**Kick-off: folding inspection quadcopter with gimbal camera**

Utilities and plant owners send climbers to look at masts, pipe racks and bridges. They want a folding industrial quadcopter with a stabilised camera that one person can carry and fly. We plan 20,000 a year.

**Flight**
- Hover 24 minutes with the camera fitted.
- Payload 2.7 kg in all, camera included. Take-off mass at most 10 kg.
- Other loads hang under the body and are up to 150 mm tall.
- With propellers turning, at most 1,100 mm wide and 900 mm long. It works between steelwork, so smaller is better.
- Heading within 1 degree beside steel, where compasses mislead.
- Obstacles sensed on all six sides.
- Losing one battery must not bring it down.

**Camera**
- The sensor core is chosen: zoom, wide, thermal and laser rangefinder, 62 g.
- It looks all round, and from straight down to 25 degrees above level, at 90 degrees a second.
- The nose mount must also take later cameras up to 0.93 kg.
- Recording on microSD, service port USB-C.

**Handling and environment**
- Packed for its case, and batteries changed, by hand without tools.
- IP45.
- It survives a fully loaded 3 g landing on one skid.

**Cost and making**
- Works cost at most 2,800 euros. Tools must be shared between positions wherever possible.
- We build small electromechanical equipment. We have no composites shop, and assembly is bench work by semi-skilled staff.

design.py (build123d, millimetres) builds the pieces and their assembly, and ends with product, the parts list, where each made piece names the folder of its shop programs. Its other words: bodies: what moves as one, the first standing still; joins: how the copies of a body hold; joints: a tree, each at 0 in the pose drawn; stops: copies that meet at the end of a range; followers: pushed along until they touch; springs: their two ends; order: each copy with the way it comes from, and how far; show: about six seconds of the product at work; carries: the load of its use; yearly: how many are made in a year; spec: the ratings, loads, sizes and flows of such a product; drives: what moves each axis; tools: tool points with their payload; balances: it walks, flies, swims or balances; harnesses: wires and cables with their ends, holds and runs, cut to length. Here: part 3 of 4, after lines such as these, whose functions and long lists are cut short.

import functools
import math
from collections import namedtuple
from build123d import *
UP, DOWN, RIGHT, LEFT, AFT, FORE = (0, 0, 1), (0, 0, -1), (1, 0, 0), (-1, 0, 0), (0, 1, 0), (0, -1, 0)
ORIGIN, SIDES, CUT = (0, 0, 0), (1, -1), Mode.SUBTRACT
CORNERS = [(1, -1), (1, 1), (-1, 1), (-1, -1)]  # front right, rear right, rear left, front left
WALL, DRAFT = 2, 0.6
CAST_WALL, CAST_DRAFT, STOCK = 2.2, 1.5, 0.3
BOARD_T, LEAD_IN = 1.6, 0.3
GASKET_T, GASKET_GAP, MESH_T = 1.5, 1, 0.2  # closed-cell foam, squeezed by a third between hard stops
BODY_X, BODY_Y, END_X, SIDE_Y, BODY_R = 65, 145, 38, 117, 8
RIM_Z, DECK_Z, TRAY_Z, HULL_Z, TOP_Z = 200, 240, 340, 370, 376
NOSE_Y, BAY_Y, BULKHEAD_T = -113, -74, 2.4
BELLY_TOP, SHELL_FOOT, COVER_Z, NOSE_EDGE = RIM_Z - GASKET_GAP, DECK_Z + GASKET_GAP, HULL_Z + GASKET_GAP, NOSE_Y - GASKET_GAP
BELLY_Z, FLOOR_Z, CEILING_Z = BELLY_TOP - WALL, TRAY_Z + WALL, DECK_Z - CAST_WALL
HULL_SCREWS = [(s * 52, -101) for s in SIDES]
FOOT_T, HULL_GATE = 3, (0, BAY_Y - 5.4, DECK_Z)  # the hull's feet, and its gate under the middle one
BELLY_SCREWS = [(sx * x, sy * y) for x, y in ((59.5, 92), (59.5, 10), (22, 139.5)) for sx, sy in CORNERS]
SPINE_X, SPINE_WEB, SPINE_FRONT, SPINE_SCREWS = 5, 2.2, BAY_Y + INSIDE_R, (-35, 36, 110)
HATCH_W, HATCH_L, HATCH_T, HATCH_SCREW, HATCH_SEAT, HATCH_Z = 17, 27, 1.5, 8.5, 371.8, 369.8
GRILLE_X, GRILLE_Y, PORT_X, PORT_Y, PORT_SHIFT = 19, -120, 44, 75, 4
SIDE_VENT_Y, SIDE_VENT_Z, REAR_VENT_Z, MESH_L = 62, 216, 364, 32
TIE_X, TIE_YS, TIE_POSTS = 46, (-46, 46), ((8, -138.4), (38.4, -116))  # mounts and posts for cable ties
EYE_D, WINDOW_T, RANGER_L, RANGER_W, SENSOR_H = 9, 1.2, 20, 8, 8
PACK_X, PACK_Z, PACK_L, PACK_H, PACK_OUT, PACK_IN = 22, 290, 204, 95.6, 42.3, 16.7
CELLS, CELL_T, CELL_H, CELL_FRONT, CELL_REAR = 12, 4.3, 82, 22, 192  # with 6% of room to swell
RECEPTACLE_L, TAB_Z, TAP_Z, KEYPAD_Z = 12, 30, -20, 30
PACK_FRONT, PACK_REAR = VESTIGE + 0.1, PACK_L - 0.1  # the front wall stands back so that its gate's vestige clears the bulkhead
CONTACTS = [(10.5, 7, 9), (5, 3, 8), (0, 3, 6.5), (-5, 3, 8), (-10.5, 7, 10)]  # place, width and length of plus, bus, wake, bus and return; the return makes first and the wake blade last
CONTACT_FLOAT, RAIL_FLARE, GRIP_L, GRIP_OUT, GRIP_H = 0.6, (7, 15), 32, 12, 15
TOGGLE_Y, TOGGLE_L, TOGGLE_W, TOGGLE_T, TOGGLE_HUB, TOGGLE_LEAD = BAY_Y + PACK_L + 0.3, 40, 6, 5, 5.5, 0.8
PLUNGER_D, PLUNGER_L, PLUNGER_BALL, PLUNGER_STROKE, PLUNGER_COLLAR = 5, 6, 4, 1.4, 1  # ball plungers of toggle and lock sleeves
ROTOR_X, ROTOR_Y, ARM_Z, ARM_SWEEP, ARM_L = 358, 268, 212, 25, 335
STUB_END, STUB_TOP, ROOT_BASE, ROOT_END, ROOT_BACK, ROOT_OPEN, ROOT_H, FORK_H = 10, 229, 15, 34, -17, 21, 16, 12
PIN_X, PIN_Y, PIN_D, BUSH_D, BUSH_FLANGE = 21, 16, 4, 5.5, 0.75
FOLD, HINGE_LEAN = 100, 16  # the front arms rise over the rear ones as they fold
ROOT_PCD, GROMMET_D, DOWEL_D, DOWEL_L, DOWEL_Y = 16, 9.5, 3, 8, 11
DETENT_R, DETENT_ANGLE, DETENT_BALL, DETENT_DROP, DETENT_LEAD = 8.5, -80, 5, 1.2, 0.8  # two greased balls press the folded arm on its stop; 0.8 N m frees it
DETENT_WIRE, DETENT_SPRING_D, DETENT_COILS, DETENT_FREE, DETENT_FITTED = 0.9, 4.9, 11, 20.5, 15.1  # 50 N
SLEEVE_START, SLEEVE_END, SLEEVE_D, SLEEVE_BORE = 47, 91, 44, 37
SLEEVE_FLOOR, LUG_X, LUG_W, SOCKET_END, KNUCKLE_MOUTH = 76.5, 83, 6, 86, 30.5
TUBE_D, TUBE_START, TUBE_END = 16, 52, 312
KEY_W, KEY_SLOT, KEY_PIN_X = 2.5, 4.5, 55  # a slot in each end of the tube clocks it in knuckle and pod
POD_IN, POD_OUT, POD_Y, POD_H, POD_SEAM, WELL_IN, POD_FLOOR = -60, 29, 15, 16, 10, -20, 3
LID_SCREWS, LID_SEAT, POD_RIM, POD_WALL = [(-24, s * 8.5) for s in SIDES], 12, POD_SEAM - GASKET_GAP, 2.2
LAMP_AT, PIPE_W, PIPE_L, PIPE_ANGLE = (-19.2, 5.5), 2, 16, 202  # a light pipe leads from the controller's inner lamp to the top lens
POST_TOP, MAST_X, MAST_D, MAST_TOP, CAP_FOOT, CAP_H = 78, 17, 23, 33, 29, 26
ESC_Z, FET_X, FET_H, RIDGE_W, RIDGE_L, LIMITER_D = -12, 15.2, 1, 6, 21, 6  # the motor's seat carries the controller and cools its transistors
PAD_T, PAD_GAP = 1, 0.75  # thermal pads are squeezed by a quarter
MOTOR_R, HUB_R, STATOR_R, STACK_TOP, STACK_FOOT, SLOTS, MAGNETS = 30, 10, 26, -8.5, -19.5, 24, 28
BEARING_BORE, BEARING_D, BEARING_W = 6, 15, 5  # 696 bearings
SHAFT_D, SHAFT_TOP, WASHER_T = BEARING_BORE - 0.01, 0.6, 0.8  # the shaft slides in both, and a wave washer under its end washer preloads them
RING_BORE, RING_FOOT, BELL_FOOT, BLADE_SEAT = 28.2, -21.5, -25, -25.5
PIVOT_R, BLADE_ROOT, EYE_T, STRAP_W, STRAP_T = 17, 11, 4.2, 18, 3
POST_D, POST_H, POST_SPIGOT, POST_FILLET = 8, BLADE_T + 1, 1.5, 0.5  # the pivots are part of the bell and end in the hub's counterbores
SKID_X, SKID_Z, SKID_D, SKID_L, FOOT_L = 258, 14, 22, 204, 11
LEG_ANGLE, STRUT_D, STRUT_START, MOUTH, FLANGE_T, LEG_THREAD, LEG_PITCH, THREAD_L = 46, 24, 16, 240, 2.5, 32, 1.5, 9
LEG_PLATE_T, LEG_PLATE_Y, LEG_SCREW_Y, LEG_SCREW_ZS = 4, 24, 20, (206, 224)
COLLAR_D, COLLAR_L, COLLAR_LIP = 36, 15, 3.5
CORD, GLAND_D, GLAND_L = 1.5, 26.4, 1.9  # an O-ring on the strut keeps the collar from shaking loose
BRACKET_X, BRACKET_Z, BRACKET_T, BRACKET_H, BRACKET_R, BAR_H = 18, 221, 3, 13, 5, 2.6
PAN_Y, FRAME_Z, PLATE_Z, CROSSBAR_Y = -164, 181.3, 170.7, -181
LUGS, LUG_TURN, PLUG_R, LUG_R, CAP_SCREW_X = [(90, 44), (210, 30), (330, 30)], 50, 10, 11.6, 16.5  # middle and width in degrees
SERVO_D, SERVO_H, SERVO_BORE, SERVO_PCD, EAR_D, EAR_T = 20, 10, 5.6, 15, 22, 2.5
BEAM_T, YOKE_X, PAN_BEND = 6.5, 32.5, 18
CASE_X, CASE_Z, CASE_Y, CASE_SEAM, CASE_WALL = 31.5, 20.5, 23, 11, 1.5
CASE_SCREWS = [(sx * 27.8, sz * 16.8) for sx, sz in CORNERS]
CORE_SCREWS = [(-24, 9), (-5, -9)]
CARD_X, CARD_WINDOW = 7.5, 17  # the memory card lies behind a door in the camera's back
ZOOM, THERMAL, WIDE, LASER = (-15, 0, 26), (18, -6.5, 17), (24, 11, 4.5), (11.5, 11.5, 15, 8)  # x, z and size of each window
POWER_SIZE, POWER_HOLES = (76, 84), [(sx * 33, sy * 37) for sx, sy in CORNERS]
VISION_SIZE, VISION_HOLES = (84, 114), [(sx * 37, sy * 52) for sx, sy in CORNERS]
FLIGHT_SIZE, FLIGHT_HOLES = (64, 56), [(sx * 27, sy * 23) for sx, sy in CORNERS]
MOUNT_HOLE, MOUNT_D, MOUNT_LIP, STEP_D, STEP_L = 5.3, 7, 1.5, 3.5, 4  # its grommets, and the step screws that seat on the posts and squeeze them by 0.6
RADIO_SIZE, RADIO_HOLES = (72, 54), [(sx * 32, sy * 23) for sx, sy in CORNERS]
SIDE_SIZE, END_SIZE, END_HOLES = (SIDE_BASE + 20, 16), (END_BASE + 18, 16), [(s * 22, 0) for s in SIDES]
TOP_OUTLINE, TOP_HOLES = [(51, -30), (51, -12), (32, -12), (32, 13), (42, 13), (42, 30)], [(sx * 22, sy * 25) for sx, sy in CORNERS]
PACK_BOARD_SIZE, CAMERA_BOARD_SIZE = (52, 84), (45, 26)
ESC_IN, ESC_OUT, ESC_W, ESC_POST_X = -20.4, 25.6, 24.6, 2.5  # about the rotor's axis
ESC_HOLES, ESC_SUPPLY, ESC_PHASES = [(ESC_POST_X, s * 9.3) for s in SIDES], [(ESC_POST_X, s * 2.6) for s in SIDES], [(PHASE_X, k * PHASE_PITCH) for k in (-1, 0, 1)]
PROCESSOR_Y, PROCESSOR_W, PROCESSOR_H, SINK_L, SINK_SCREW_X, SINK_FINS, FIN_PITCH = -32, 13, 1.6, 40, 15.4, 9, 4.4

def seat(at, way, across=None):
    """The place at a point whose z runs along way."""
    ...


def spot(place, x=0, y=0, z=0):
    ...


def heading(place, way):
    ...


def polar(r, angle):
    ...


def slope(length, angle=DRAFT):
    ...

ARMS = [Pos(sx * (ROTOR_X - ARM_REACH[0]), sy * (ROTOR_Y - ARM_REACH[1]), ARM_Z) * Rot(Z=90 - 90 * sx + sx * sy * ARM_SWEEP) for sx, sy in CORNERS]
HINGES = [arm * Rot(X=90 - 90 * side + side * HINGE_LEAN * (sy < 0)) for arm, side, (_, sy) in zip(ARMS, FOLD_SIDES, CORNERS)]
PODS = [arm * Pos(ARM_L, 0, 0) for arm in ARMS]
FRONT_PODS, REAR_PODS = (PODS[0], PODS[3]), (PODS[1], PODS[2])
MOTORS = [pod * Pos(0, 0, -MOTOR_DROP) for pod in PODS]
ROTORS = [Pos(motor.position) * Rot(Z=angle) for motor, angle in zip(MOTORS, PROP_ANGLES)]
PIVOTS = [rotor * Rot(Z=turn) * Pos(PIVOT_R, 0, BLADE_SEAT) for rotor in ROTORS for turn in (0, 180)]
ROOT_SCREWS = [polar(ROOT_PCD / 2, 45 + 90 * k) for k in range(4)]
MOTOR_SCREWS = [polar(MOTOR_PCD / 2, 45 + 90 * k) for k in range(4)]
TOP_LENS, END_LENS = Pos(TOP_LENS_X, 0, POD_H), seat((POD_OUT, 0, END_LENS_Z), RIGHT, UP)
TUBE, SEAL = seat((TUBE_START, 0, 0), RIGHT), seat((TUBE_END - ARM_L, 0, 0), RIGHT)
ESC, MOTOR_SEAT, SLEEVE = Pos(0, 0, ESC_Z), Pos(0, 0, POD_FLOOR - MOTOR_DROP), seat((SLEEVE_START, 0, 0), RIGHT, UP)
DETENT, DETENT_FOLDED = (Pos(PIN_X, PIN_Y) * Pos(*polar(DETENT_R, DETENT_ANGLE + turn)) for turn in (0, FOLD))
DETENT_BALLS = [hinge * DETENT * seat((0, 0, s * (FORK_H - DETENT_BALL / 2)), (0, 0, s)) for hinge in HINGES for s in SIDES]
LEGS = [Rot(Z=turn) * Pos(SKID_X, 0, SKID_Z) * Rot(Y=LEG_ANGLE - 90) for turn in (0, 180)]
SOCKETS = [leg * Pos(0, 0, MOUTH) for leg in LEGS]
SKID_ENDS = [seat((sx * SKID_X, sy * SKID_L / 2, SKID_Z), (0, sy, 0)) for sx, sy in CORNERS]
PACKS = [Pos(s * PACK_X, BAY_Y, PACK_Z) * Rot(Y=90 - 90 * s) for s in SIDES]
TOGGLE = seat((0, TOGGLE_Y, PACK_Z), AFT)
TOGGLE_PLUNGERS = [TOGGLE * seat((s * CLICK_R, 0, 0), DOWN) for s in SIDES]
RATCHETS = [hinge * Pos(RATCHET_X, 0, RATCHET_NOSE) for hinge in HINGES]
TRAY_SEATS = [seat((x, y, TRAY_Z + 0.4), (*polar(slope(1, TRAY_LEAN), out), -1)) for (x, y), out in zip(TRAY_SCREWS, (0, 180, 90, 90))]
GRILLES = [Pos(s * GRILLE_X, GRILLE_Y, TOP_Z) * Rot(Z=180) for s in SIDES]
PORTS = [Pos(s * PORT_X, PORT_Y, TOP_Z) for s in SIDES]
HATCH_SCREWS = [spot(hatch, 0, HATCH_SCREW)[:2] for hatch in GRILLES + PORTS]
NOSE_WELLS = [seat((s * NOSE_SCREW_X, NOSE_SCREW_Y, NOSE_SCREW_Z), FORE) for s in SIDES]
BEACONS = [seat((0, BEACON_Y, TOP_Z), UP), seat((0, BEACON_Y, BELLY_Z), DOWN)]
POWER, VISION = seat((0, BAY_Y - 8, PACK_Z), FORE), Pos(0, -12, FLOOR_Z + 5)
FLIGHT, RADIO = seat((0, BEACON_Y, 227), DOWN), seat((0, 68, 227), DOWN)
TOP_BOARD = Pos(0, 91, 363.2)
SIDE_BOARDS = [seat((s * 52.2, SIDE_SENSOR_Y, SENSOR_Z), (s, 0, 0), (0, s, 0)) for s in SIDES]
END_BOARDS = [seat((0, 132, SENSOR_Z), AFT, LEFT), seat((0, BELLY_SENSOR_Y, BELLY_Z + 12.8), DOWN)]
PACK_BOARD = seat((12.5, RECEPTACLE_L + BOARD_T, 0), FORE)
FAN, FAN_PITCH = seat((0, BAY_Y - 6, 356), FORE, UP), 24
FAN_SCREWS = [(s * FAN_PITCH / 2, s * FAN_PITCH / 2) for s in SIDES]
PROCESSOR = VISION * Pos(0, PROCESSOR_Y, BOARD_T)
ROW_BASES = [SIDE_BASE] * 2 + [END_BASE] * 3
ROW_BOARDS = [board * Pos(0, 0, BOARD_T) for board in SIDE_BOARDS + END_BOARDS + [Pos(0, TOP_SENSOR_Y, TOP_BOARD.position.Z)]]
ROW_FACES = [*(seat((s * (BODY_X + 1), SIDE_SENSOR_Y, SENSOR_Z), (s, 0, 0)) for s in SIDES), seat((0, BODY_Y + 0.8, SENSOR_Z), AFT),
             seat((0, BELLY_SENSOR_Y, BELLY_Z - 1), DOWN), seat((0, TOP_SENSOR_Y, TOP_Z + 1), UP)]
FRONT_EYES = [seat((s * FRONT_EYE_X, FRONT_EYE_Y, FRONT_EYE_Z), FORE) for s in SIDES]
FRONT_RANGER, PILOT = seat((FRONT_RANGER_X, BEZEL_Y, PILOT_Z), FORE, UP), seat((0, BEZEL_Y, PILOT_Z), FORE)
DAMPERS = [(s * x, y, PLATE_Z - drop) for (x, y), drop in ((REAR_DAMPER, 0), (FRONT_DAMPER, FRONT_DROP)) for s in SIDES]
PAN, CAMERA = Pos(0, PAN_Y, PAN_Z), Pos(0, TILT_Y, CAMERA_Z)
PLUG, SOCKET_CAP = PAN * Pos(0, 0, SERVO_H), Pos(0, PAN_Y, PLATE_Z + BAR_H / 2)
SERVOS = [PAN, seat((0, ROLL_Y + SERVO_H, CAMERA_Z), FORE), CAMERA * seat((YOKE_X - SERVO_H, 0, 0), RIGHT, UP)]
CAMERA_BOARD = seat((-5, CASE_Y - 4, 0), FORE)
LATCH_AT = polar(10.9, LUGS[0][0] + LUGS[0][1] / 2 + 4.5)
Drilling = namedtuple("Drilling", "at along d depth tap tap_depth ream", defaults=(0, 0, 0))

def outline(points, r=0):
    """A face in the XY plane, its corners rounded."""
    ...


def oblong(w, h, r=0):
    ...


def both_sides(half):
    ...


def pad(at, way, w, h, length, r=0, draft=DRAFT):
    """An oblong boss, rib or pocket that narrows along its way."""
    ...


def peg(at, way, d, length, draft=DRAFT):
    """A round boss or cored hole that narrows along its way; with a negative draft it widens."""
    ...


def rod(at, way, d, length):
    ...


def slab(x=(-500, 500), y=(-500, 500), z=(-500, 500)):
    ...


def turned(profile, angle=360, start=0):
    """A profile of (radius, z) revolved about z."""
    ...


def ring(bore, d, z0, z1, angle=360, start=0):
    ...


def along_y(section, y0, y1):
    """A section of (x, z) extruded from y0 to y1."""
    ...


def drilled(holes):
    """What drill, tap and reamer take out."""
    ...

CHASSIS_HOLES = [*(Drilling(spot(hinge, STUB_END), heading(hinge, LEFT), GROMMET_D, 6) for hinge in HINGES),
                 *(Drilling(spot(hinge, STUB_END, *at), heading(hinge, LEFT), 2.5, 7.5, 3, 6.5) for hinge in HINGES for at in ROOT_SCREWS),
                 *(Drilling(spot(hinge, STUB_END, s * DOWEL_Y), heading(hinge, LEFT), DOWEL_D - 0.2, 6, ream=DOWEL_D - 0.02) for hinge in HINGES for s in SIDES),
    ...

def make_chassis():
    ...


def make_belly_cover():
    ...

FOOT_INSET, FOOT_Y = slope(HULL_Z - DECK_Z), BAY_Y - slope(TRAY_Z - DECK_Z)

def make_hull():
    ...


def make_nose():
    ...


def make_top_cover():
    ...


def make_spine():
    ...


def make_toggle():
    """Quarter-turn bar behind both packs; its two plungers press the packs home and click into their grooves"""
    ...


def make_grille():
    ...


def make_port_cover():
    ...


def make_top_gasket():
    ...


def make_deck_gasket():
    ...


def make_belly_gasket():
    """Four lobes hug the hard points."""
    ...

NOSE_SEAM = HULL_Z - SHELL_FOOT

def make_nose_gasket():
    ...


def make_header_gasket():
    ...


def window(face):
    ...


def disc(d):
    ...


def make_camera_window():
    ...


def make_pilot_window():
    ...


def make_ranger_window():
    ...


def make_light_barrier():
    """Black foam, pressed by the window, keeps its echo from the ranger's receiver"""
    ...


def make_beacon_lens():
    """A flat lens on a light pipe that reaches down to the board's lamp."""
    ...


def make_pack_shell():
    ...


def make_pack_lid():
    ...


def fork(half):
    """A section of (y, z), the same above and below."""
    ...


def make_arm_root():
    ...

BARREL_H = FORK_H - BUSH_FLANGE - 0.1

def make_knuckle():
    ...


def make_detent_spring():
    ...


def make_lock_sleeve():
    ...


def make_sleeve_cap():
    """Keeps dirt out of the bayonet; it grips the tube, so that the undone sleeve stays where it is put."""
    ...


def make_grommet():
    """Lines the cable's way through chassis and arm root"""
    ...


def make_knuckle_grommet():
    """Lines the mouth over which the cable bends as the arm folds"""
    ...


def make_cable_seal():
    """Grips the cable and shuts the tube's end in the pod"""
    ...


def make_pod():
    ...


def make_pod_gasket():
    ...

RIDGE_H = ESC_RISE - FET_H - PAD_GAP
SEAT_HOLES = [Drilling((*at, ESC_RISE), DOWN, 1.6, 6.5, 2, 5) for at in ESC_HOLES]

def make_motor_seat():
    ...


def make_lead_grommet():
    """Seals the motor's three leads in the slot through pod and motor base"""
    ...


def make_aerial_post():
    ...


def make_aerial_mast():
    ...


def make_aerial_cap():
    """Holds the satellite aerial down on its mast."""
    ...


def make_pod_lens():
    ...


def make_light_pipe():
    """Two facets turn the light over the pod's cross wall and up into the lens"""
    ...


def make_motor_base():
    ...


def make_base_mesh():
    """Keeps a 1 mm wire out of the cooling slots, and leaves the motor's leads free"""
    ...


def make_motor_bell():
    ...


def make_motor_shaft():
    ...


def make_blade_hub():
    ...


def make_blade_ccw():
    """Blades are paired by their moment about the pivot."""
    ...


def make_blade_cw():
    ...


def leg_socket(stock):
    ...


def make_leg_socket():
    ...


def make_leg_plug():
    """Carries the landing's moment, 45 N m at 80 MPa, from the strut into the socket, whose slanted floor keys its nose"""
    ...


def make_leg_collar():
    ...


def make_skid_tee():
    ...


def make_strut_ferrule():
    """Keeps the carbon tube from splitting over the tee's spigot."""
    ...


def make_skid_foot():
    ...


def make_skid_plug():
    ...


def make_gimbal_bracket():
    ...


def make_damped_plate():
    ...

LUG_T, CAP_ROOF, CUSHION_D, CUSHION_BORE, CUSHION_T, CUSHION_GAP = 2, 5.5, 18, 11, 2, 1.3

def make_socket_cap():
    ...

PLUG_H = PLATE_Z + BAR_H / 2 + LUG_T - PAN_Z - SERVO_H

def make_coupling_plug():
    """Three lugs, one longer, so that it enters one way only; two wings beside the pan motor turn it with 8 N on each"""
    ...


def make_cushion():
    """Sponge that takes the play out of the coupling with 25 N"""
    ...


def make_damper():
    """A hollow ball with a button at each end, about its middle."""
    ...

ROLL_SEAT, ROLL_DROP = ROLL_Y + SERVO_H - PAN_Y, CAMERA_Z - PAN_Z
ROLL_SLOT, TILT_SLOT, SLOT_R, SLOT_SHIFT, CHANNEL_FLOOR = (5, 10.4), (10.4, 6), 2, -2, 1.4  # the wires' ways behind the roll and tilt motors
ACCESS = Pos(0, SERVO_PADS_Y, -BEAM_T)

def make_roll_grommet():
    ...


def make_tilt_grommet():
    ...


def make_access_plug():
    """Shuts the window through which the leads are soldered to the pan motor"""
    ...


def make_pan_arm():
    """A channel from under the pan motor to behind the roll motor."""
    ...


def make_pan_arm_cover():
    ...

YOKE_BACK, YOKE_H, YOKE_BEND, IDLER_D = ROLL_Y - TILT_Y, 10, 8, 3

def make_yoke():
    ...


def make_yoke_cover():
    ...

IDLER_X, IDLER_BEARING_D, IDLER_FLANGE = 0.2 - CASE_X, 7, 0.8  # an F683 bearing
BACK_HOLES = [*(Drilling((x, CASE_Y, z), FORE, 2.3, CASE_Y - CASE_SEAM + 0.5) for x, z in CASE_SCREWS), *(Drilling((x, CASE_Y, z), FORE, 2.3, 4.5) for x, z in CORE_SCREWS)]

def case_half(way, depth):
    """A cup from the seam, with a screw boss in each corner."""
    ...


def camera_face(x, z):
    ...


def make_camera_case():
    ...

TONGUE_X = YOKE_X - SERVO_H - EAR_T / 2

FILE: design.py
@functools.cache
def cast_camera_back():
    with BuildPart() as back:
        add(case_half(AFT, CASE_Y - CASE_SEAM))
        add(pad((TONGUE_X, CASE_Y - 2, 0), FORE, EAR_T + 1.3, SERVO_D + 3, CASE_Y + 7.5, 0.8, 1))  # the tilt motor's tongue
        add(pad((CASE_X - CASE_WALL / 2 - 0.05, CASE_SEAM, 0), FORE, CASE_WALL - 0.1, SERVO_D + 0.4, 5, 0, 1))  # shuts the notch behind the motor
        add([peg((x, CASE_Y - 2, z), FORE, 5, CASE_Y - 2 - CAMERA_BOARD.position.Y, 3) for x, z in CORE_SCREWS])  # the board's seats
        # four lips centre the case, and a pilot the motor
        inner_x, inner_z = CASE_X - CASE_WALL - 0.85, CASE_Z - CASE_WALL - 0.85
        for x, z, w, h in ((0, inner_z, 30, 1.6), (0, -inner_z, 30, 1.6), (-inner_x, 9, 1.6, 6), (-inner_x, -9, 1.6, 6)):
            add([pad((x, CASE_SEAM, z), FORE, w, h, 1.5, 0, 3), pad((x, CASE_SEAM, z), AFT, w + 0.2, h + 0.2, CASE_Y - CASE_SEAM - 2, 0, -1)])
        add([rod((TONGUE_X + s * EAR_T / 2, 0, 0), (s, 0, 0), SERVO_D + 0.1, 12) for s in SIDES] + [rod((TONGUE_X + 3, 0, 0), RIGHT, SERVO_D + 0.6, 10)], mode=CUT)
        add(pad((CARD_X, CASE_Y, 0), FORE, CARD_WINDOW, CARD_WINDOW, 3, 1.5, 0), mode=CUT)
        add([pad((TONGUE_X - 2, SLOT_SHIFT, 0), RIGHT, *TILT_SLOT, 4, SLOT_R, 0), *(rod((TONGUE_X - 2, 0, s * SERVO_PCD / 2), RIGHT, 2.5, 4) for s in SIDES)], mode=CUT)
    return back.part


def make_camera_back():
    with BuildPart() as back:
        add(cast_camera_back())
        add(drilled(BACK_HOLES), mode=CUT)
    return back.part


def make_card_door():
    """A rubber lid with a lifting tab over the memory card"""
    with BuildPart() as door:
        with BuildSketch():
            RectangleRounded(CARD_WINDOW + 3, CARD_WINDOW + 3, 3)
        extrude(amount=1)
        add(pad((0, CARD_WINDOW / 2 - 0.5, 1), UP, 8, 1.6, 3, 0.6, 2))
        with BuildSketch():
            RectangleRounded(CARD_WINDOW + 0.4, CARD_WINDOW + 0.4, 1.7)
            RectangleRounded(CARD_WINDOW - 2.2, CARD_WINDOW - 2.2, 0.5, mode=CUT)
        extrude(amount=-1.8)
    return door.part


# Heat sink and circuit boards

SINK_HOLES = [Drilling((s * SINK_SCREW_X, 0, 0), UP, 2.05, 7.5, 2.5, 6.5) for s in SIDES]


def sink_section():
    """The whole profile, mirrored from a half that runs from the middle fin outward and round the leg."""
    foot, fin = PROCESSOR_H + PAD_GAP, 0.65
    root, tip = foot + 3, foot + 15
    half = [(fin, tip)]
    for k in range(1, SINK_FINS // 2 + 1):
        x = k * FIN_PITCH
        half += [(x - FIN_PITCH + fin, root), (x - fin, root), (x - fin, tip), (x + fin, tip)]
    return both_sides(half + [(half[-1][0], 0), (SINK_SCREW_X - 2.8, 0), (SINK_SCREW_X - 2.8, foot)])


def make_heat_sink():
    with BuildPart() as sink:
        add(along_y(sink_section(), -SINK_L / 2, SINK_L / 2))
        add(drilled(SINK_HOLES), mode=CUT)
    return sink.part


def board(face, holes=(), d=2.4):
    with BuildPart() as bare:
        extrude(face, amount=BOARD_T)
        for at in holes:
            with Locations(at):
                Hole(d / 2)
    return bare.part


CAMERA_BOARD_HOLES = [(x - CAMERA_BOARD.position.X, z) for x, z in CORE_SCREWS]


def make_power_board():
    return board(oblong(*POWER_SIZE), POWER_HOLES)


def make_vision_board():
    return board(oblong(*VISION_SIZE), VISION_HOLES + [(s * SINK_SCREW_X, PROCESSOR_Y) for s in SIDES], 2.7)


def make_flight_controller():
    return board(oblong(*FLIGHT_SIZE), FLIGHT_HOLES, MOUNT_HOLE)


def make_radio_board():
    return board(oblong(*RADIO_SIZE), RADIO_HOLES, 2.7)


def make_side_sensor_board():
    return board(oblong(*SIDE_SIZE))


def make_end_sensor_board():
    return board(oblong(*END_SIZE), END_HOLES, 2.7)


def make_top_board():
    return board(outline(both_sides(TOP_OUTLINE), 1), TOP_HOLES)


def make_speed_controller():
    wires = [Pos(*at) * disc(d) for places, d in ((ESC_SUPPLY, 2.15), (ESC_PHASES, 2.5)) for at in places]
    return board(outline(fork([(ESC_IN, ESC_W / 2), (ESC_OUT, ESC_W / 2)]), 2) - wires, ESC_HOLES)


def make_pack_board():
    return board(oblong(*PACK_BOARD_SIZE))


def make_camera_board():
    return board(oblong(*CAMERA_BOARD_SIZE), CAMERA_BOARD_HOLES)


# Bought parts

def screw(d, length, head_d, head_h, point=0.12):
    """A button or pan head screw with its driver's recess."""
    with BuildPart() as fastener:
        add(turned([(0, -length), (max(d / 2 - point * d, 0.1 * d), -length), (d / 2, point * d - length), (d / 2, 0), (head_d / 2, 0), (head_d / 2, 0.3 * head_h), (0.43 * head_d, 0.7 * head_h),
                    (0.3 * head_d, head_h), (0, head_h)]))
        with BuildSketch(Plane.XY.offset(head_h)):
            RegularPolygon(d / 3, 6, major_radius=False)
        extrude(amount=-0.6 * head_h, mode=CUT)
    return fastener.part


def tube(bore, d, length):
    """Tubes, washers, inserts and bearing rings, standing on z = 0."""
    with BuildPart() as part:
        with BuildSketch():
            Circle(d / 2)
            Circle(bore / 2, mode=CUT)
        extrude(amount=length)
    return part.part


def lathed(profile):
    with BuildPart() as part:
        add(turned(profile))
    return part.part


def block(w, h, thick):
    with BuildPart() as part:
        extrude(oblong(w, h), amount=thick)
    return part.part


def dowel(d, length):
    return lathed([(0, 0), (0.4 * d, 0), (d / 2, d / 10), (d / 2, length - d / 10), (0.4 * d, length), (0, length)])


def bearing_ring(seat_d, race_d):
    race = [(0, 0), (0, 1.4), (-0.6, 2), (-0.6, BEARING_W - 2), (0, BEARING_W - 1.4), (0, BEARING_W)]
    return lathed([(seat_d / 2, BEARING_W), (seat_d / 2, 0), *((race_d / 2 + out, z) for out, z in race)])


def ball(d):
    with BuildPart() as part:
        Sphere(d / 2)
    return part.part


def make_plunger_body():
    """About its nose, from which the ball stands out along z."""
    r, bore = PLUNGER_D / 2, PLUNGER_BALL / 2 + 0.05
    return lathed([(bore, 0), (r + 0.3, 0), (r + 0.3, -PLUNGER_COLLAR), (r, -PLUNGER_COLLAR), (r, 0.3 - PLUNGER_L), (r - 0.3, -PLUNGER_L), (0, -PLUNGER_L), (0, -PLUNGER_BALL), (bore, -PLUNGER_BALL)])


def arm_tube(twist):
    """Slotted across both ends; on a front arm the inner slot is turned by the hinge's lean"""
    length = TUBE_END - TUBE_START
    with BuildPart() as part:
        add(tube(TUBE_D - 2, TUBE_D, length))
        add([Rot(Z=turn) * pad((0, 0, z), way, TUBE_D + 1, KEY_W + 0.04, KEY_SLOT, 0, 0) for turn, z, way in ((twist, 0, UP), (0, length, DOWN))], mode=CUT)
    return part.part


def make_step_screw():
    """About the face under its head."""
    with BuildPart() as fastener:
        add([screw(2.5, STEP_L + 5, MOUNT_D - 0.5, 1.5), rod(ORIGIN, DOWN, STEP_D, STEP_L)])
    return fastener.part


def make_o_ring():
    with BuildPart() as seal:
        Torus((STRUT_D + CORD) / 2 - 0.05, CORD / 2)
    return seal.part


def make_tie_mount():
    with BuildPart() as mount:
        add([pad(ORIGIN, DOWN, 10, 10, 1, 1, 0), pad(ORIGIN, DOWN, 4, 7, 3.2, 0.5, 0)])
        add(slab(y=(-1.6, 1.6), z=(-2.3, -1)), mode=CUT)
    return mount.part


def make_stator():
    with BuildPart() as stator:
        with BuildSketch(Plane.XY.offset(STACK_FOOT)):
            Circle(STATOR_R)
            Circle(HUB_R, mode=CUT)
            with PolarLocations(STATOR_R - 4, SLOTS):
                Rectangle(9, 1, mode=CUT)
        extrude(amount=STACK_TOP - STACK_FOOT)
        with BuildSketch(Plane.XY.offset(STACK_FOOT - 1.8)):  # coils
            with PolarLocations(STATOR_R - 4.6, SLOTS, 180 / SLOTS):
                Rectangle(6.8, 3.4)
        extrude(amount=STACK_TOP - STACK_FOOT + 3.6)
    return stator.part


def make_magnet_ring():
    with BuildPart() as rotor:
        add(ring(2 * RING_BORE, 2 * MOTOR_R, RING_FOOT, STACK_TOP + 0.5))
        with BuildSketch(Plane.XY.offset(STACK_FOOT)):
            with PolarLocations(STATOR_R + 1.5, MAGNETS):
                Rectangle(2.4, 4.8)
        extrude(amount=STACK_TOP - STACK_FOOT)
    return rotor.part


def make_servo_base():
    with BuildPart() as base:
        add(turned([(SERVO_BORE / 2, 0), (SERVO_D / 2, 0), (SERVO_D / 2, 3.2), (4.6, 3.2), (4.6, 6.6), (3.55, 6.6), (3.55, 1.2), (SERVO_BORE / 2, 1.2)]))
        with BuildSketch(Plane.XY.offset(3.6)):  # wound teeth
            with PolarLocations(6.1, 9):
                Rectangle(3.6, 2.6)
        extrude(amount=2.8)
        add([rod((s * SERVO_PCD / 2, 0, 0), UP, 2, 3.2) for s in SIDES], mode=CUT)
    return base.part


def make_servo_bell():
    with BuildPart() as bell:
        add(turned([(SERVO_BORE / 2, 1.25), (3.5, 1.25), (3.5, 6.8), (8.3, 6.8), (8.3, 3.5), (SERVO_D / 2, 3.5), (SERVO_D / 2, SERVO_H), (SERVO_BORE / 2, SERVO_H)]))
        add([rod((*polar(SERVO_PCD / 2, 90 * k), SERVO_H), DOWN, 2, 3.3) for k in range(4)], mode=CUT)
    return bell.part


CORE_BACK = CAMERA_BOARD.position.Y - BOARD_T


def make_sensor_core():
    """Zoom block, thermal core, wide camera and rangefinder on one bench"""
    front = 2.5 - CASE_Y
    with BuildPart() as core:
        add(slab((ZOOM[0], WIDE[0]), (front + 1, front + 3), (-12, 13)))
        add([rod((x, front, z), AFT, d - 2, length) for (x, z, d), length in ((ZOOM, 29), (THERMAL, 9))] + [rod((WIDE[0], front, WIDE[1]), AFT, 5, 7)])
        add(pad((LASER[0], front, LASER[1]), AFT, LASER[2] - 1, LASER[3], 20, 1, 0))
        add(slab((-27, -2), (front + 28, front + 31), (-12, 12)))
        add([rod((x, CORE_BACK, z), FORE, 4.4, 8) for x, z in CORE_SCREWS] + [pad((ZOOM[0], CORE_BACK, 0), FORE, 4, 14, 8, 0, 0)])
        add([rod((x, CORE_BACK, z), FORE, 2, 6) for x, z in CORE_SCREWS], mode=CUT)
    return core.part


def make_stereo_camera():
    with BuildPart() as camera:
        extrude(oblong(8.5, 8.5, 1), amount=4.2)
        add(rod(ORIGIN, UP, 6.9, SENSOR_H))
    return camera.part


def make_ranger():
    with BuildPart() as ranger:
        extrude(oblong(RANGER_L - 2.6, RANGER_W - 2.6, 2.4), amount=SENSOR_H)
        add([rod((s * 4.5, 0, SENSOR_H), DOWN, 4, 1) for s in SIDES], mode=CUT)
    return ranger.part


PILOT_L = 20


def make_pilot_camera():
    with BuildPart() as camera:
        add([rod(ORIGIN, DOWN, 14, 9), pad((0, 0, -9), DOWN, 19, 19, PILOT_L - 9, 2, 0)])
    return camera.part


def blades(play=0):
    return [pad((0, -y, 0), UP, w + 2 * play, 1 + 2 * play, length + play, 0, 0) for y, w, length in CONTACTS]


def make_blade_header():
    with BuildPart() as header:
        extrude(oblong(12, 32, 1), amount=POWER.position.Y - BAY_Y)
        add(blades())
    return header.part


def make_blade_receptacle():
    """Its sprung contacts float in wide slots, so that the rails and not the blades carry the pack."""
    with BuildPart() as receptacle:
        extrude(oblong(12, 32, 1), amount=RECEPTACLE_L)
        add(blades(CONTACT_FLOAT), mode=CUT)
        add([rod((-w / 2, s * 1.5 - y, 4), RIGHT, 2, w) for y, w, _ in CONTACTS for s in SIDES])
    return receptacle.part


TAB_X = WALL - PACK_IN + CELLS * CELL_T / 2


def make_cell_stack():
    with BuildPart() as stack:
        for k in range(CELLS):
            x = WALL - PACK_IN + k * CELL_T
            add(along_y(fork([(x, CELL_H / 2 - 1.5), (x + 1.2, CELL_H / 2), (x + CELL_T - 1.2, CELL_H / 2), (x + CELL_T, CELL_H / 2 - 1.5)]), CELL_FRONT, CELL_REAR))
        reach = CELL_FRONT - RECEPTACLE_L - BOARD_T
        add([pad((TAB_X, CELL_FRONT, s * TAB_Z), FORE, 14, 1, reach, 0, 0) for s in SIDES])  # end tabs
        add([pad((WALL - PACK_IN + k * CELL_T, CELL_FRONT, TAP_Z), FORE, 2, 1, reach, 0, 0) for k in range(1, CELLS)])  # balance taps
    return stack.part


FAN_SIZE, FAN_T, FAN_BORE, FAN_HUB = 30, 10, 27.6, 16


def make_fan_frame():
    with BuildPart() as frame:
        with BuildSketch():
            RectangleRounded(FAN_SIZE, FAN_SIZE, 2.5)
            Circle(FAN_BORE / 2, mode=CUT)
            with GridLocations(FAN_PITCH, FAN_PITCH, 2, 2):
                Circle(1.6, mode=CUT)
        extrude(amount=FAN_T)
        with BuildSketch():
            Circle(FAN_HUB / 2)
            with PolarLocations(11, 3, -90):
                Rectangle(7, 3.4)
        extrude(amount=1.8)
        add(rod(ORIGIN, UP, 5, 7))
    return frame.part


def make_fan_rotor():
    with BuildPart() as rotor:
        add(rod((0, 0, 2.2), UP, FAN_HUB, 7.3))
        add(rod(ORIGIN, UP, 5.1, 7.05), mode=CUT)
        with Locations(*[Rot(Z=360 / 7 * k) * Pos(10, 0, 5.8) * Rot(X=50) for k in range(7)]):
            Box(6.4, 7.5, 0.7)
    return rotor.part


STRUT_L = MOUTH - FLANGE_T - STRUT_START

AERIAL_L, AERIAL_TOPS = 18, [(20.5, 0, POST_TOP - WALL), (MAST_X + 6.5, 0, MAST_TOP - WALL), (MAST_X + 6.5, 0, MAST_TOP - WALL), (20.5, 0, POST_TOP - WALL)]
BEARINGS = [motor * Pos(0, 0, z) for motor in MOTORS for z in (-BEARING_W, STACK_FOOT)]
FLIP, IDLER = Rot(X=180), CAMERA * seat((IDLER_X - IDLER_FLANGE, 0, 0), RIGHT)
SERVO_SCREWS = [servo * face * Pos(s * SERVO_PCD / 2, 0, EAR_T) for servo, turn in zip(SERVOS, (0, 90, 0)) for face in (FLIP, Pos(0, 0, SERVO_H) * Rot(Z=turn)) for s in SIDES]
BEHIND_WINDOW = Pos(0, 0, -WINDOW_T - 0.1 - SENSOR_H)
ON_WALL = Rot(X=-DRAFT) * seat(ORIGIN, FORE)
VENTS = [*(Pos(s * MESH_L / 2, BODY_Y - WALL - slope(HULL_Z - REAR_VENT_Z), REAR_VENT_Z) * ON_WALL for s in SIDES),
         *(Pos(s * (BODY_X - CAST_WALL - slope(SIDE_VENT_Z - RIM_Z, CAST_DRAFT)), SIDE_VENT_Y, SIDE_VENT_Z) * Rot(Y=-s * CAST_DRAFT) * seat(ORIGIN, (-s, 0, 0)) for s in SIDES)]
STEREO_PAIRS = [Pos(s * base / 2, 0, 0) for base in ROW_BASES for s in SIDES]
PLUNGERS = [*((at, 0.12) for at in RATCHETS), *((at, 0.41) for at in TOGGLE_PLUNGERS)]  # each with how far its ball is pressed in

if __name__ == "__main__":
    arm_root, knuckle, lock_sleeve, sleeve_cap, grommet, o_ring = make_arm_root(), make_knuckle(), make_lock_sleeve(), make_sleeve_cap(), make_grommet(), make_o_ring()
    pod, aerial_post, aerial_mast, aerial_cap, pod_lens, light_pipe = make_pod(), make_aerial_post(), make_aerial_mast(), make_aerial_cap(), make_pod_lens(), make_light_pipe()
    base, bell, motor_shaft, stator, magnet_ring = make_motor_base(), make_motor_bell(), make_motor_shaft(), make_stator(), make_magnet_ring()
    blade_hub, blade_ccw, blade_cw, speed_controller = make_blade_hub(), make_blade_ccw(), make_blade_cw(), make_speed_controller()
    leg_socket, leg_plug, leg_collar, skid_tee, strut_ferrule = make_leg_socket(), make_leg_plug(), make_leg_collar(), make_skid_tee(), make_strut_ferrule()
    skid_foot, skid_plug, grille, port_cover, beacon_lens = make_skid_foot(), make_skid_plug(), make_grille(), make_port_cover(), make_beacon_lens()
    pack_shell, pack_lid, pack_board, cell_stack = make_pack_shell(), make_pack_lid(), make_pack_board(), make_cell_stack()
    blade_header, blade_receptacle, side_sensor_board, end_sensor_board = make_blade_header(), make_blade_receptacle(), make_side_sensor_board(), make_end_sensor_board()
    camera_window, ranger_window, stereo_camera, ranger = make_camera_window(), make_ranger_window(), make_stereo_camera(), make_ranger()
    tie_mount, cable_seal, damper, yoke_cover, servo_base, servo_bell = make_tie_mount(), make_cable_seal(), make_damper(), make_yoke_cover(), make_servo_base(), make_servo_bell()
    knuckle_grommet, lead_grommet, nose_gasket, header_gasket = make_knuckle_grommet(), make_lead_grommet(), make_nose_gasket(), make_header_gasket()
    inlet_mesh, outlet_mesh, base_mesh, bell_mesh = block(17, 18, MESH_T), block(MESH_L, 8, MESH_T), make_base_mesh(), tube(16, 50, MESH_T)
    rear_tube, strut, skid = arm_tube(0), tube(STRUT_D - 2, STRUT_D - 0.1, STRUT_L), tube(SKID_D - 2, SKID_D, SKID_L)
    motor_seat, pod_gasket, controller_pad, light_barrier, step_screw = make_motor_seat(), make_pod_gasket(), block(RIDGE_W - 1, RIDGE_L - 1, PAD_T), make_light_barrier(), make_step_screw()
    root_dowel, key_pin, detent_spring, detent_ball, plunger_body, plunger_ball = dowel(DOWEL_D, DOWEL_L), dowel(KEY_W, 6), make_detent_spring(), ball(DETENT_BALL), make_plunger_body(), ball(PLUNGER_BALL)
    hinge_pin, hinge_bush = dowel(PIN_D, 2 * ROOT_H), lathed([(2.02, BUSH_FLANGE - 6), (BUSH_D / 2, BUSH_FLANGE - 6), (BUSH_D / 2, 0), (4.75, 0), (4.75, BUSH_FLANGE), (2.02, BUSH_FLANGE)])
    inner_ring, outer_ring = bearing_ring(BEARING_BORE, 8.9), bearing_ring(BEARING_D, 9)
    shaft_washer, bearing_spring, blade_washer, blade_spring = tube(3.2, 9, WASHER_T), tube(6.1, 8.6, SHAFT_TOP), tube(9.1, 16, 0.5), tube(8.4, 15, 0.5)
    link_aerial, rtk_aerial, keypad = block(2, 8, AERIAL_L), lathed([(0, 0), (9.5, 0), (9.5, 20), (8, 20), (8, 24), (6.5, 25), (0, 25)]), block(20, 12, 0.6)
    soft_mount = lathed([(STEP_D / 2, -MOUNT_LIP), (MOUNT_D / 2, -MOUNT_LIP), (MOUNT_D / 2, 0), (MOUNT_HOLE / 2, 0), (MOUNT_HOLE / 2, BOARD_T), (MOUNT_D / 2, BOARD_T), (MOUNT_D / 2, BOARD_T + MOUNT_LIP),
                         (STEP_D / 2, BOARD_T + MOUNT_LIP)])
    m3x6, m3x8, m3x10, m3x12 = (screw(3, length, 5.7, 1.65) for length in (6, 8, 10, 12))
    m3x10_cap, m25x6, m25x8 = screw(3, 10, 5.5, 3), *(screw(2.5, length, 4.7, 1.4) for length in (6, 8))
    m2x5, m2x10, m2x16 = (screw(2, length, 4, 1.6) for length in (5, 10, 16))
    small_screw, fan_screw, large_screw = screw(2.2, 6.5, 4.2, 1.8, 0.8), screw(2.2, 16, 4.2, 1.8, 0.8), screw(2.9, 9.5, 5.5, 2.4, 0.8)

    assembly = Compound(children=[
        Location() * make_chassis(),  # Chassis-1
        *[Pos(s * TIE_X, y, CEILING_Z) * tie_mount for y in TIE_YS for s in SIDES],  # Tie mount
        Location() * make_belly_cover(),  # Belly cover-1
        Location() * make_spine(),  # Spine-1
        Location() * make_hull(),  # Hull-1
        Location() * make_nose(),  # Nose-1
        Location() * make_top_cover(),  # Top cover-1
        Pos(0, 0, HULL_Z) * make_top_gasket(),  # Top gasket-1
        Pos(0, 0, DECK_Z) * make_deck_gasket(),  # Deck gasket-1
        Pos(0, 0, BELLY_TOP) * make_belly_gasket(),  # Belly gasket-1
        *[Pos(s * (BODY_X - WALL / 2), NOSE_Y, HULL_Z) * Rot(Y=s * DRAFT) * seat((0, 0, -NOSE_SEAM / 2), FORE) * nose_gasket for s in SIDES],  # Nose gasket
        *[Pos(s * PACK_X, FOOT_Y - BULKHEAD_T + slope(PACK_Z - DECK_Z), PACK_Z) * ON_WALL * header_gasket for s in SIDES],  # Header gasket
        *[at * seat((0, -PORT_SHIFT, HATCH_Z - TOP_Z), DOWN) * inlet_mesh for at in GRILLES],  # Inlet membrane
        *[at * outlet_mesh for at in VENTS],  # Outlet membrane
        *[at * grille for at in GRILLES],  # Grille
        *[at * port_cover for at in PORTS],  # Port cover
        *[at * beacon_lens for at in BEACONS],  # Beacon lens
        *[seat((0, y, z), way) * large_screw for z, way in ((CEILING_Z, DOWN), (FLOOR_Z, UP)) for y in SPINE_SCREWS],  # Spine screw
        *[Pos(*at, DECK_Z + FOOT_T) * m3x8 for at in HULL_SCREWS],  # Hull screw
        *[at * Pos(0, 0, WALL) * large_screw for at in NOSE_WELLS],  # Nose screw
        *[Pos(*at, HATCH_SEAT) * small_screw for at in HATCH_SCREWS],  # Top screw
        *[at * small_screw for at in TRAY_SEATS],  # Tray screw
        *[seat((*at, BELLY_Z), DOWN) * m25x8 for at in BELLY_SCREWS],  # Belly screw
        TOGGLE * lathed([(1.5, -6), (2, -6), (2, 0), (1.5, 0)]),  # Toggle insert-1
        TOGGLE * make_toggle(),  # Toggle-1
        *[at * plunger_body for at, _ in PLUNGERS],  # Plunger body
        *[at * Pos(0, 0, PLUNGER_STROKE - PLUNGER_BALL / 2 - pressed) * plunger_ball for at, pressed in PLUNGERS],  # Plunger ball
        TOGGLE * Pos(0, 0, TOGGLE_HUB) * tube(4.3, 8, 0.5),  # Toggle spring-1
        TOGGLE * lathed([(0, -7), (1.5, -7), (1.5, 0), (2, 0), (2, 6), (3.5, 6), (3.5, 9), (1.1, 9), (1.1, 7.5), (0, 7.5)]),  # Toggle screw-1
        POWER * make_power_board(),  # Power board-1
        *[pack * seat(ORIGIN, AFT) * blade_header for pack in PACKS],  # Blade header
        VISION * make_vision_board(),  # Vision board-1
        PROCESSOR * block(PROCESSOR_W, PROCESSOR_W, PROCESSOR_H),  # Vision processor-1
        PROCESSOR * Pos(0, 0, PROCESSOR_H) * block(PROCESSOR_W, PROCESSOR_W, PAD_T),  # Thermal pad-1
        PROCESSOR * make_heat_sink(),  # Heat sink-1
        *[VISION * Pos(s * SINK_SCREW_X, PROCESSOR_Y, 0) * FLIP * m25x6 for s in SIDES],  # Sink screw
        FAN * make_fan_frame(),  # Fan frame-1
        FAN * make_fan_rotor(),  # Fan rotor-1
        *[FAN * Pos(*at, FAN_T) * fan_screw for at in FAN_SCREWS],  # Fan screw
        TOP_BOARD * make_top_board(),  # Top board-1
        *[on * Pos(*at, BOARD_T) * small_screw for on, holes in ((POWER, POWER_HOLES), (VISION, VISION_HOLES), (TOP_BOARD, TOP_HOLES)) for at in holes],  # Hull board screw
        FLIGHT * make_flight_controller(),  # Flight controller-1
        *[FLIGHT * Pos(*at) * soft_mount for at in FLIGHT_HOLES],  # Soft mount
        *[FLIGHT * Pos(*at, STEP_L - MOUNT_LIP) * step_screw for at in FLIGHT_HOLES],  # Mount screw
        RADIO * make_radio_board(),  # Radio board-1
        *[on * Pos(*at, BOARD_T) * m25x6 for on, holes in ((RADIO, RADIO_HOLES), (END_BOARDS[1], END_HOLES)) for at in holes],  # Chassis board screw
        *[at * side_sensor_board for at in SIDE_BOARDS],  # Side sensor board
        *[at * end_sensor_board for at in END_BOARDS],  # End sensor board
        *[ROW_BOARDS[k // 2] * shift * stereo_camera for k, shift in enumerate(STEREO_PAIRS)],  # Stereo camera
        *[eye * BEHIND_WINDOW * stereo_camera for eye in FRONT_EYES],  # Stereo camera
        *[at * ranger for at in ROW_BOARDS + [FRONT_RANGER * BEHIND_WINDOW]],  # Infrared ranger
        *[at * Pos(0, 0, SENSOR_H) * light_barrier for at in ROW_BOARDS],  # Light barrier
        PILOT * Pos(0, 0, -WINDOW_T - 0.1) * make_pilot_camera(),  # Pilot camera-1
        *[ROW_FACES[k // 2] * shift * Pos(0, 0, 1) * camera_window for k, shift in enumerate(STEREO_PAIRS)],  # Camera window
        *[eye * camera_window for eye in FRONT_EYES],  # Camera window
        *[at * ranger_window for at in ROW_FACES + [FRONT_RANGER]],  # Ranger window
        PILOT * make_pilot_window(),  # Pilot window-1
        *[at * pack_lid for at in PACKS],  # Pack lid
        *[at * pack_shell for at in PACKS],  # Pack shell
        *[at * cell_stack for at in PACKS],  # Cell stack
        *[at * PACK_BOARD * pack_board for at in PACKS],  # Pack board
        *[at * seat(ORIGIN, AFT) * blade_receptacle for at in PACKS],  # Blade receptacle
        *[at * seat((0, PACK_REAR, KEYPAD_Z), AFT) * keypad for at in PACKS],  # Pack keypad
        *[at * arm_root for at in HINGES],  # Arm root
        *[hinge * seat((STUB_END - DOWEL_L / 2, s * DOWEL_Y, 0), RIGHT) * root_dowel for hinge in HINGES for s in SIDES],  # Root dowel
        *[hinge * seat((ROOT_BASE, *at), RIGHT) * m3x10_cap for hinge in HINGES for at in ROOT_SCREWS],  # Root screw
        *[hinge * seat((STUB_END - 4.9, 0, 0), RIGHT) * grommet for hinge in HINGES],  # Grommet
        *[hinge * Pos(PIN_X, PIN_Y, -ROOT_H) * hinge_pin for hinge in HINGES],  # Hinge pin
        *[hinge * seat((PIN_X, PIN_Y, s * BARREL_H), (0, 0, s)) * hinge_bush for hinge in HINGES for s in SIDES],  # Hinge bush
        *[at * knuckle for at in HINGES],  # Knuckle
        *[hinge * DETENT * Pos(0, 0, -DETENT_FITTED / 2) * detent_spring for hinge in HINGES],  # Detent spring
        *[at * detent_ball for at in DETENT_BALLS],  # Detent ball
        *[hinge * seat((KEY_PIN_X, TUBE_D / 2 - 1, 0), AFT) * key_pin for hinge in HINGES],  # Key pin
        *[hinge * seat((KNUCKLE_MOUTH, 0, 0), RIGHT) * knuckle_grommet for hinge in HINGES],  # Knuckle grommet
        *[hinge * SLEEVE * lock_sleeve for hinge in HINGES],  # Lock sleeve
        *[hinge * seat((SLEEVE_END - WALL, 0, 0), RIGHT) * sleeve_cap for hinge in HINGES],  # Sleeve cap
        *[arm * TUBE * rear_tube for arm in ARMS[1:3]],  # Arm tube
        ARMS[0] * TUBE * arm_tube(HINGE_LEAN),  # Front right arm tube-1
        ARMS[3] * TUBE * arm_tube(-HINGE_LEAN),  # Front left arm tube-1
        *[at * pod for at in PODS],  # Pod
        *[at * SEAL * cable_seal for at in PODS],  # Cable seal
        *[at * MOTOR_SEAT * motor_seat for at in PODS],  # Motor seat
        *[at * MOTOR_SEAT * lead_grommet for at in PODS],  # Lead grommet
        *[at * MOTOR_SEAT * Pos(FET_X, 0, RIDGE_H) * controller_pad for at in PODS],  # Controller pad
        *[at * ESC * speed_controller for at in PODS],  # Speed controller
        *[on * ESC * Pos(*at, BOARD_T) * m2x5 for on in PODS for at in ESC_HOLES],  # Controller screw
        *[at * Pos(0, 0, POD_RIM) * pod_gasket for at in PODS],  # Pod gasket
        *[at * aerial_post for at in FRONT_PODS],  # Aerial post
        *[at * aerial_mast for at in REAR_PODS],  # Aerial mast
        *[at * Pos(x, y, z - AERIAL_L) * link_aerial for at, (x, y, z) in zip(PODS, AERIAL_TOPS)],  # Link aerial
        *[at * Pos(MAST_X, 0, MAST_TOP) * rtk_aerial for at in REAR_PODS],  # Satellite aerial
        *[at * Pos(MAST_X, 0, CAP_FOOT) * aerial_cap for at in REAR_PODS],  # Aerial cap
        *[at * lens * pod_lens for lens in (END_LENS, TOP_LENS) for at in PODS],  # Pod lens
        *[at * Pos(*LAMP_AT) * Rot(Z=PIPE_ANGLE) * light_pipe for at in PODS],  # Light pipe
        *[on * Pos(*at, LID_SEAT) * small_screw for on in PODS for at in LID_SCREWS],  # Lid screw
        *[at * base for at in MOTORS],  # Motor base
        *[at * base_mesh for at in MOTORS],  # Base mesh
        *[at * stator for at in MOTORS],  # Stator
        *[on * Pos(*at, POD_FLOOR + CAST_WALL) * m3x12 for on in MOTORS for at in MOTOR_SCREWS],  # Motor screw
        *[at * outer_ring for at in BEARINGS],  # Rotor bearing outer ring
        *[at * inner_ring for at in BEARINGS],  # Rotor bearing inner ring
        *[at * bearing_spring for at in MOTORS],  # Bearing spring
        *[at * bell for at in ROTORS],  # Motor bell
        *[at * Pos(0, 0, BELL_FOOT + 3) * bell_mesh for at in ROTORS],  # Bell mesh
        *[at * magnet_ring for at in ROTORS],  # Magnet ring
        *[at * motor_shaft for at in ROTORS],  # Motor shaft
        *[at * Pos(0, 0, SHAFT_TOP) * shaft_washer for at in ROTORS],  # Shaft washer
        *[at * Pos(0, 0, SHAFT_TOP + WASHER_T) * m3x6 for at in ROTORS],  # Shaft screw
        *[at * Pos(0, 0, BLADE_SEAT - POST_H) * blade_hub for at in ROTORS],  # Blade hub
        *[at * Pos(0, 0, -0.5) * blade_washer for at in PIVOTS],  # Blade washer
        *[at * Pos(0, 0, -POST_H / 2) * blade_cw for at in PIVOTS[0:2] + PIVOTS[4:6]],  # Blade CW
        *[at * Pos(0, 0, -POST_H / 2) * blade_ccw for at in PIVOTS[2:4] + PIVOTS[6:8]],  # Blade CCW
        *[at * Pos(0, 0, -POST_H) * blade_spring for at in PIVOTS],  # Blade spring
        *[at * Pos(0, 0, -POST_H - STRAP_T) * FLIP * m3x10 for at in PIVOTS],  # Blade screw
        *[at * leg_socket for at in SOCKETS],  # Leg socket
        *[seat((sx * (BODY_X + LEG_PLATE_T), sy * LEG_SCREW_Y, z), (sx, 0, 0)) * m3x10 for sx, sy in CORNERS for z in LEG_SCREW_ZS],  # Socket screw
        *[at * leg_plug for at in SOCKETS],  # Leg plug
        *[at * Pos(0, 0, -FLANGE_T - COLLAR_LIP) * leg_collar for at in SOCKETS],  # Leg collar
        *[at * Pos(0, 0, -FLANGE_T - GLAND_L / 2) * o_ring for at in SOCKETS],  # Collar O-ring
        *[leg * Pos(0, 0, STRUT_START) * strut for leg in LEGS],  # Strut
        *[leg * Pos(0, 0, STRUT_START) * strut_ferrule for leg in LEGS],  # Strut ferrule
        *[leg * skid_tee for leg in LEGS],  # Skid tee
        *[leg * seat((0, -SKID_L / 2, 0), AFT) * skid for leg in LEGS],  # Skid
        *[at * skid_foot for at in SKID_ENDS],  # Skid foot
        *[at * skid_plug for at in SKID_ENDS],  # Skid plug
        Location() * make_gimbal_bracket(),  # Gimbal bracket-1
        *[seat((s * BRACKET_X, -BODY_Y - BRACKET_T, BRACKET_Z), FORE) * m3x8 for s in SIDES],  # Bracket screw
        *[Pos(x, y, z + (FRAME_Z - PLATE_Z) / 2) * damper for x, y, z in DAMPERS],  # Damper
        Location() * make_damped_plate(),  # Damped plate-1
        SOCKET_CAP * make_socket_cap(),  # Socket cap-1
        *[SOCKET_CAP * Pos(s * CAP_SCREW_X, 0, 2.4) * m2x5 for s in SIDES],  # Cap screw
        SOCKET_CAP * Pos(0, 0, LUG_T + CUSHION_GAP - CUSHION_T) * make_cushion(),  # Cushion-1
        SOCKET_CAP * lathed([(0, LUG_T), (4, LUG_T), (4, CAP_ROOF), (0, CAP_ROOF)]),  # Contact block-1
        SOCKET_CAP * Pos(*LATCH_AT, LUG_T) * lathed([(0, -0.3), (0.7, 0.2), (1.5, 0.2), (1.5, 6.2), (0, 6.2)]),  # Coupling detent-1
        PLUG * make_coupling_plug(),  # Coupling plug-1
        PAN * lathed([(1.25, 1.25), (2.75, 1.25), (2.75, 14.8), (4.5, 14.8), (4.5, SERVO_H + PLUG_H), (0, SERVO_H + PLUG_H), (0, 9), (1.25, 9)]),  # Slip ring housing-1
        PAN * lathed([(0, 0), (2.75, 0), (2.75, 1.2), (1.2, 1.2), (1.2, 8.9), (0, 8.9)]),  # Slip ring rotor-1
        *[at * servo_base for at in SERVOS],  # Gimbal motor stator
        *[at * servo_bell for at in SERVOS],  # Gimbal motor bell
        *[at * m2x5 for at in SERVO_SCREWS],  # Gimbal motor screw
        PAN * make_pan_arm(),  # Pan arm-1
        PAN * make_pan_arm_cover(),  # Pan arm cover-1
        PAN * ACCESS * make_access_plug(),  # Access plug-1
        PAN * seat((0, ROLL_SEAT, ROLL_DROP - SLOT_SHIFT), AFT) * make_roll_grommet(),  # Roll grommet-1
        CAMERA * seat((TONGUE_X - EAR_T / 2, SLOT_SHIFT, 0), RIGHT) * make_tilt_grommet(),  # Tilt grommet-1
        CAMERA * make_yoke(),  # Yoke-1
        *[CAMERA * Rot(Y=turn) * yoke_cover for turn in (0, 180)],  # Yoke cover
        CAMERA * seat((1 - YOKE_X - BEAM_T, 0, 0), RIGHT) * dowel(IDLER_D, 10),  # Idler pin-1
        IDLER * tube(IDLER_D, 4.3, 3),  # Idler bearing inner ring-1
        IDLER * lathed([(2.2, 0), (4.05, 0), (4.05, IDLER_FLANGE), (IDLER_BEARING_D / 2, IDLER_FLANGE), (IDLER_BEARING_D / 2, 3), (2.2, 3)]),  # Idler bearing outer ring-1
        CAMERA * make_camera_case(),  # Camera case-1
        CAMERA * make_camera_back(),  # Camera back-1
        CAMERA * seat((CARD_X, CASE_Y, 0), AFT) * make_card_door(),  # Card door-1
        CAMERA * CAMERA_BOARD * make_camera_board(),  # Camera board-1
        CAMERA * make_sensor_core(),  # Sensor core-1
        *[CAMERA * seat((x, CASE_Y, z), AFT) * m2x10 for x, z in CORE_SCREWS],  # Core screw
        *[CAMERA * seat((x, CASE_Y, z), AFT) * m2x16 for x, z in CASE_SCREWS],  # Case screw
        CAMERA * camera_face(*ZOOM[:2]) * window(disc(ZOOM[2])),  # Zoom window-1
        CAMERA * camera_face(*THERMAL[:2]) * window(disc(THERMAL[2])),  # Thermal window-1
        CAMERA * camera_face(*WIDE[:2]) * window(disc(WIDE[2])),  # Wide window-1
        CAMERA * camera_face(*LASER[:2]) * window(oblong(*LASER[2:], 1)),  # Rangefinder window-1
    ])


def made(name, material, finish, **more):
    return {name: {"folder": name.lower().replace(" ", "_"), "material": material, "finish": finish, **more}}


def unit(name, material, finish, grams, **more):
    return {"bought": name, "material": material, "finish": finish, "grams": grams, **more}


def thread(d, start, end, male=False, pitch=None):
    return {"male": male, "d": d, "pitch": pitch or {2: 0.4, 2.5: 0.45, 3: 0.5}[d], "from": list(start), "to": list(end)}


def tapped(holes):
    return [thread(hole.tap, hole.at, Vector(hole.at) + Vector(hole.along) * hole.tap_depth) for hole in holes if hole.tap]


def copies(name, count, nth=1):
    """The nth set of so many copies."""
    return [f"{name}-{k + 1}" for k in range(count * (nth - 1), count * nth)]


def put(names, way=None, travel=30, **more):
    return {"put": [names] if isinstance(names, str) else names, **({"from": way, "travel": travel} if way else {}), **more}


def joint(name, kind, on, moves, place, axis=UP, **more):
    return {"name": name, "type": kind, "on": on, "moves": moves, "at": spot(place), "axis": heading(place, axis), **more}


FOUR, TWO = (1, 2, 3, 4), (1, 2)
SPIN = {1: -1, 2: 1, 3: -1, 4: 1}  # seen from above; diagonal rotors turn the same way
LIDS = {1: "Aerial post-1", 2: "Aerial mast-1", 3: "Aerial mast-2", 4: "Aerial post-2"}
TUBES = {1: "Front right arm tube-1", 2: "Arm tube-1", 3: "Arm tube-2", 4: "Front left arm tube-1"}
BLADES = {n: copies("Blade CCW" if SPIN[n] > 0 else "Blade CW", 2, (n + 1) // 2) for n in FOUR}
SLEEVE_TRAVEL, SLEEVE_CLEAR = ARM_L + POD_IN - SLEEVE_END, 16
GREY, BLACK, GREY_PAINT, BLACK_PAINT, LIGHT_PAINT = "#8a8b8d plastic", "#1e1e20 plastic", "#8a8b8d paint", "#1e1e20 paint", "#b4b5b7 paint"
NYLON, CASTING, SCREW = "PA6-GF30", "aluminium A380", {"finish": "blackened steel"}
MOTOR_KIT = "frameless brushless outrunner motor 5211, 24 slots, 28 magnets, 270 KV, 52.8 V, 30 A peak"
SERVO = "hollow-shaft brushless gimbal motor 20 x 10 with bearings, magnetic encoder and CAN driver, 12 V, 0.02 N m"
SLIP_RING, FAN_UNIT = "capsule slip ring 5.5 mm, 6 ways, 1 A, with contact pads and flying leads", "axial fan 30 x 30 x 10 with brushless motor, 12 V 1 W, 7 m3/h"
PLUNGER, IDLER_BEARING = "smooth ball plunger with collar 5 x 6, ball 4, stroke 1.4, stainless, 15 to 22 N", "flanged ball bearing F683ZZ, 3 x 7 x 3"

PIECES = {
    **made("Chassis", CASTING, GREY_PAINT, threads=tapped(CHASSIS_HOLES)),
    **made("Belly cover", "PC-ABS", GREY), **made("Hull", "PC-ABS", GREY), **made("Nose", "PC-ABS", GREY), **made("Top cover", "PC-ABS", GREY),
    **made("Spine", NYLON, GREY), **made("Toggle", NYLON, BLACK), **made("Grille", "silicone", "black rubber"), **made("Port cover", "silicone", "black rubber"),
    **{name: entry for seam in ("Top", "Deck", "Belly", "Nose", "Header") for name, entry in made(f"{seam} gasket", "foam", "#6c6d70 rubber").items()},
    **made("Pod gasket", "foam", "black rubber"), **made("Light barrier", "foam", "black rubber"), **made("Card door", "silicone", "black rubber"), **made("Access plug", "silicone", "black rubber"),
    **made("Motor seat", CASTING, "aluminium", threads=tapped(SEAT_HOLES)), **made("Detent spring", "spring steel", "zinc steel"),

    **made("Light pipe", "PC", "clear"), **made("Beacon lens", "PC", "#7fdc9c plastic"), **made("Camera window", "PC", "#3ddc6a glass"), **made("Pilot window", "PC", "#4a4d52 glass"), **made("Ranger window", "PC", "#141416 plastic"),
    **made("Pack shell", "PC V0", "#28282a plastic"), **made("Pack lid", "PC V0", "#28282a plastic"),
    **made("Arm root", CASTING, GREY_PAINT), **made("Knuckle", CASTING, GREY_PAINT), **made("Lock sleeve", NYLON, BLACK), **made("Sleeve cap", "rubber EPDM", "black rubber"),
    **made("Grommet", "rubber EPDM", "black rubber"), **made("Knuckle grommet", "rubber EPDM", "black rubber"), **made("Lead grommet", "silicone", "black rubber"), **made("Cable seal", "rubber EPDM", "black rubber"),
    **made("Pod", NYLON, BLACK), **made("Aerial post", "PC", BLACK), **made("Aerial mast", "PC", BLACK), **made("Aerial cap", "PC", BLACK), **made("Pod lens", "PC", "#e01e1e plastic"),
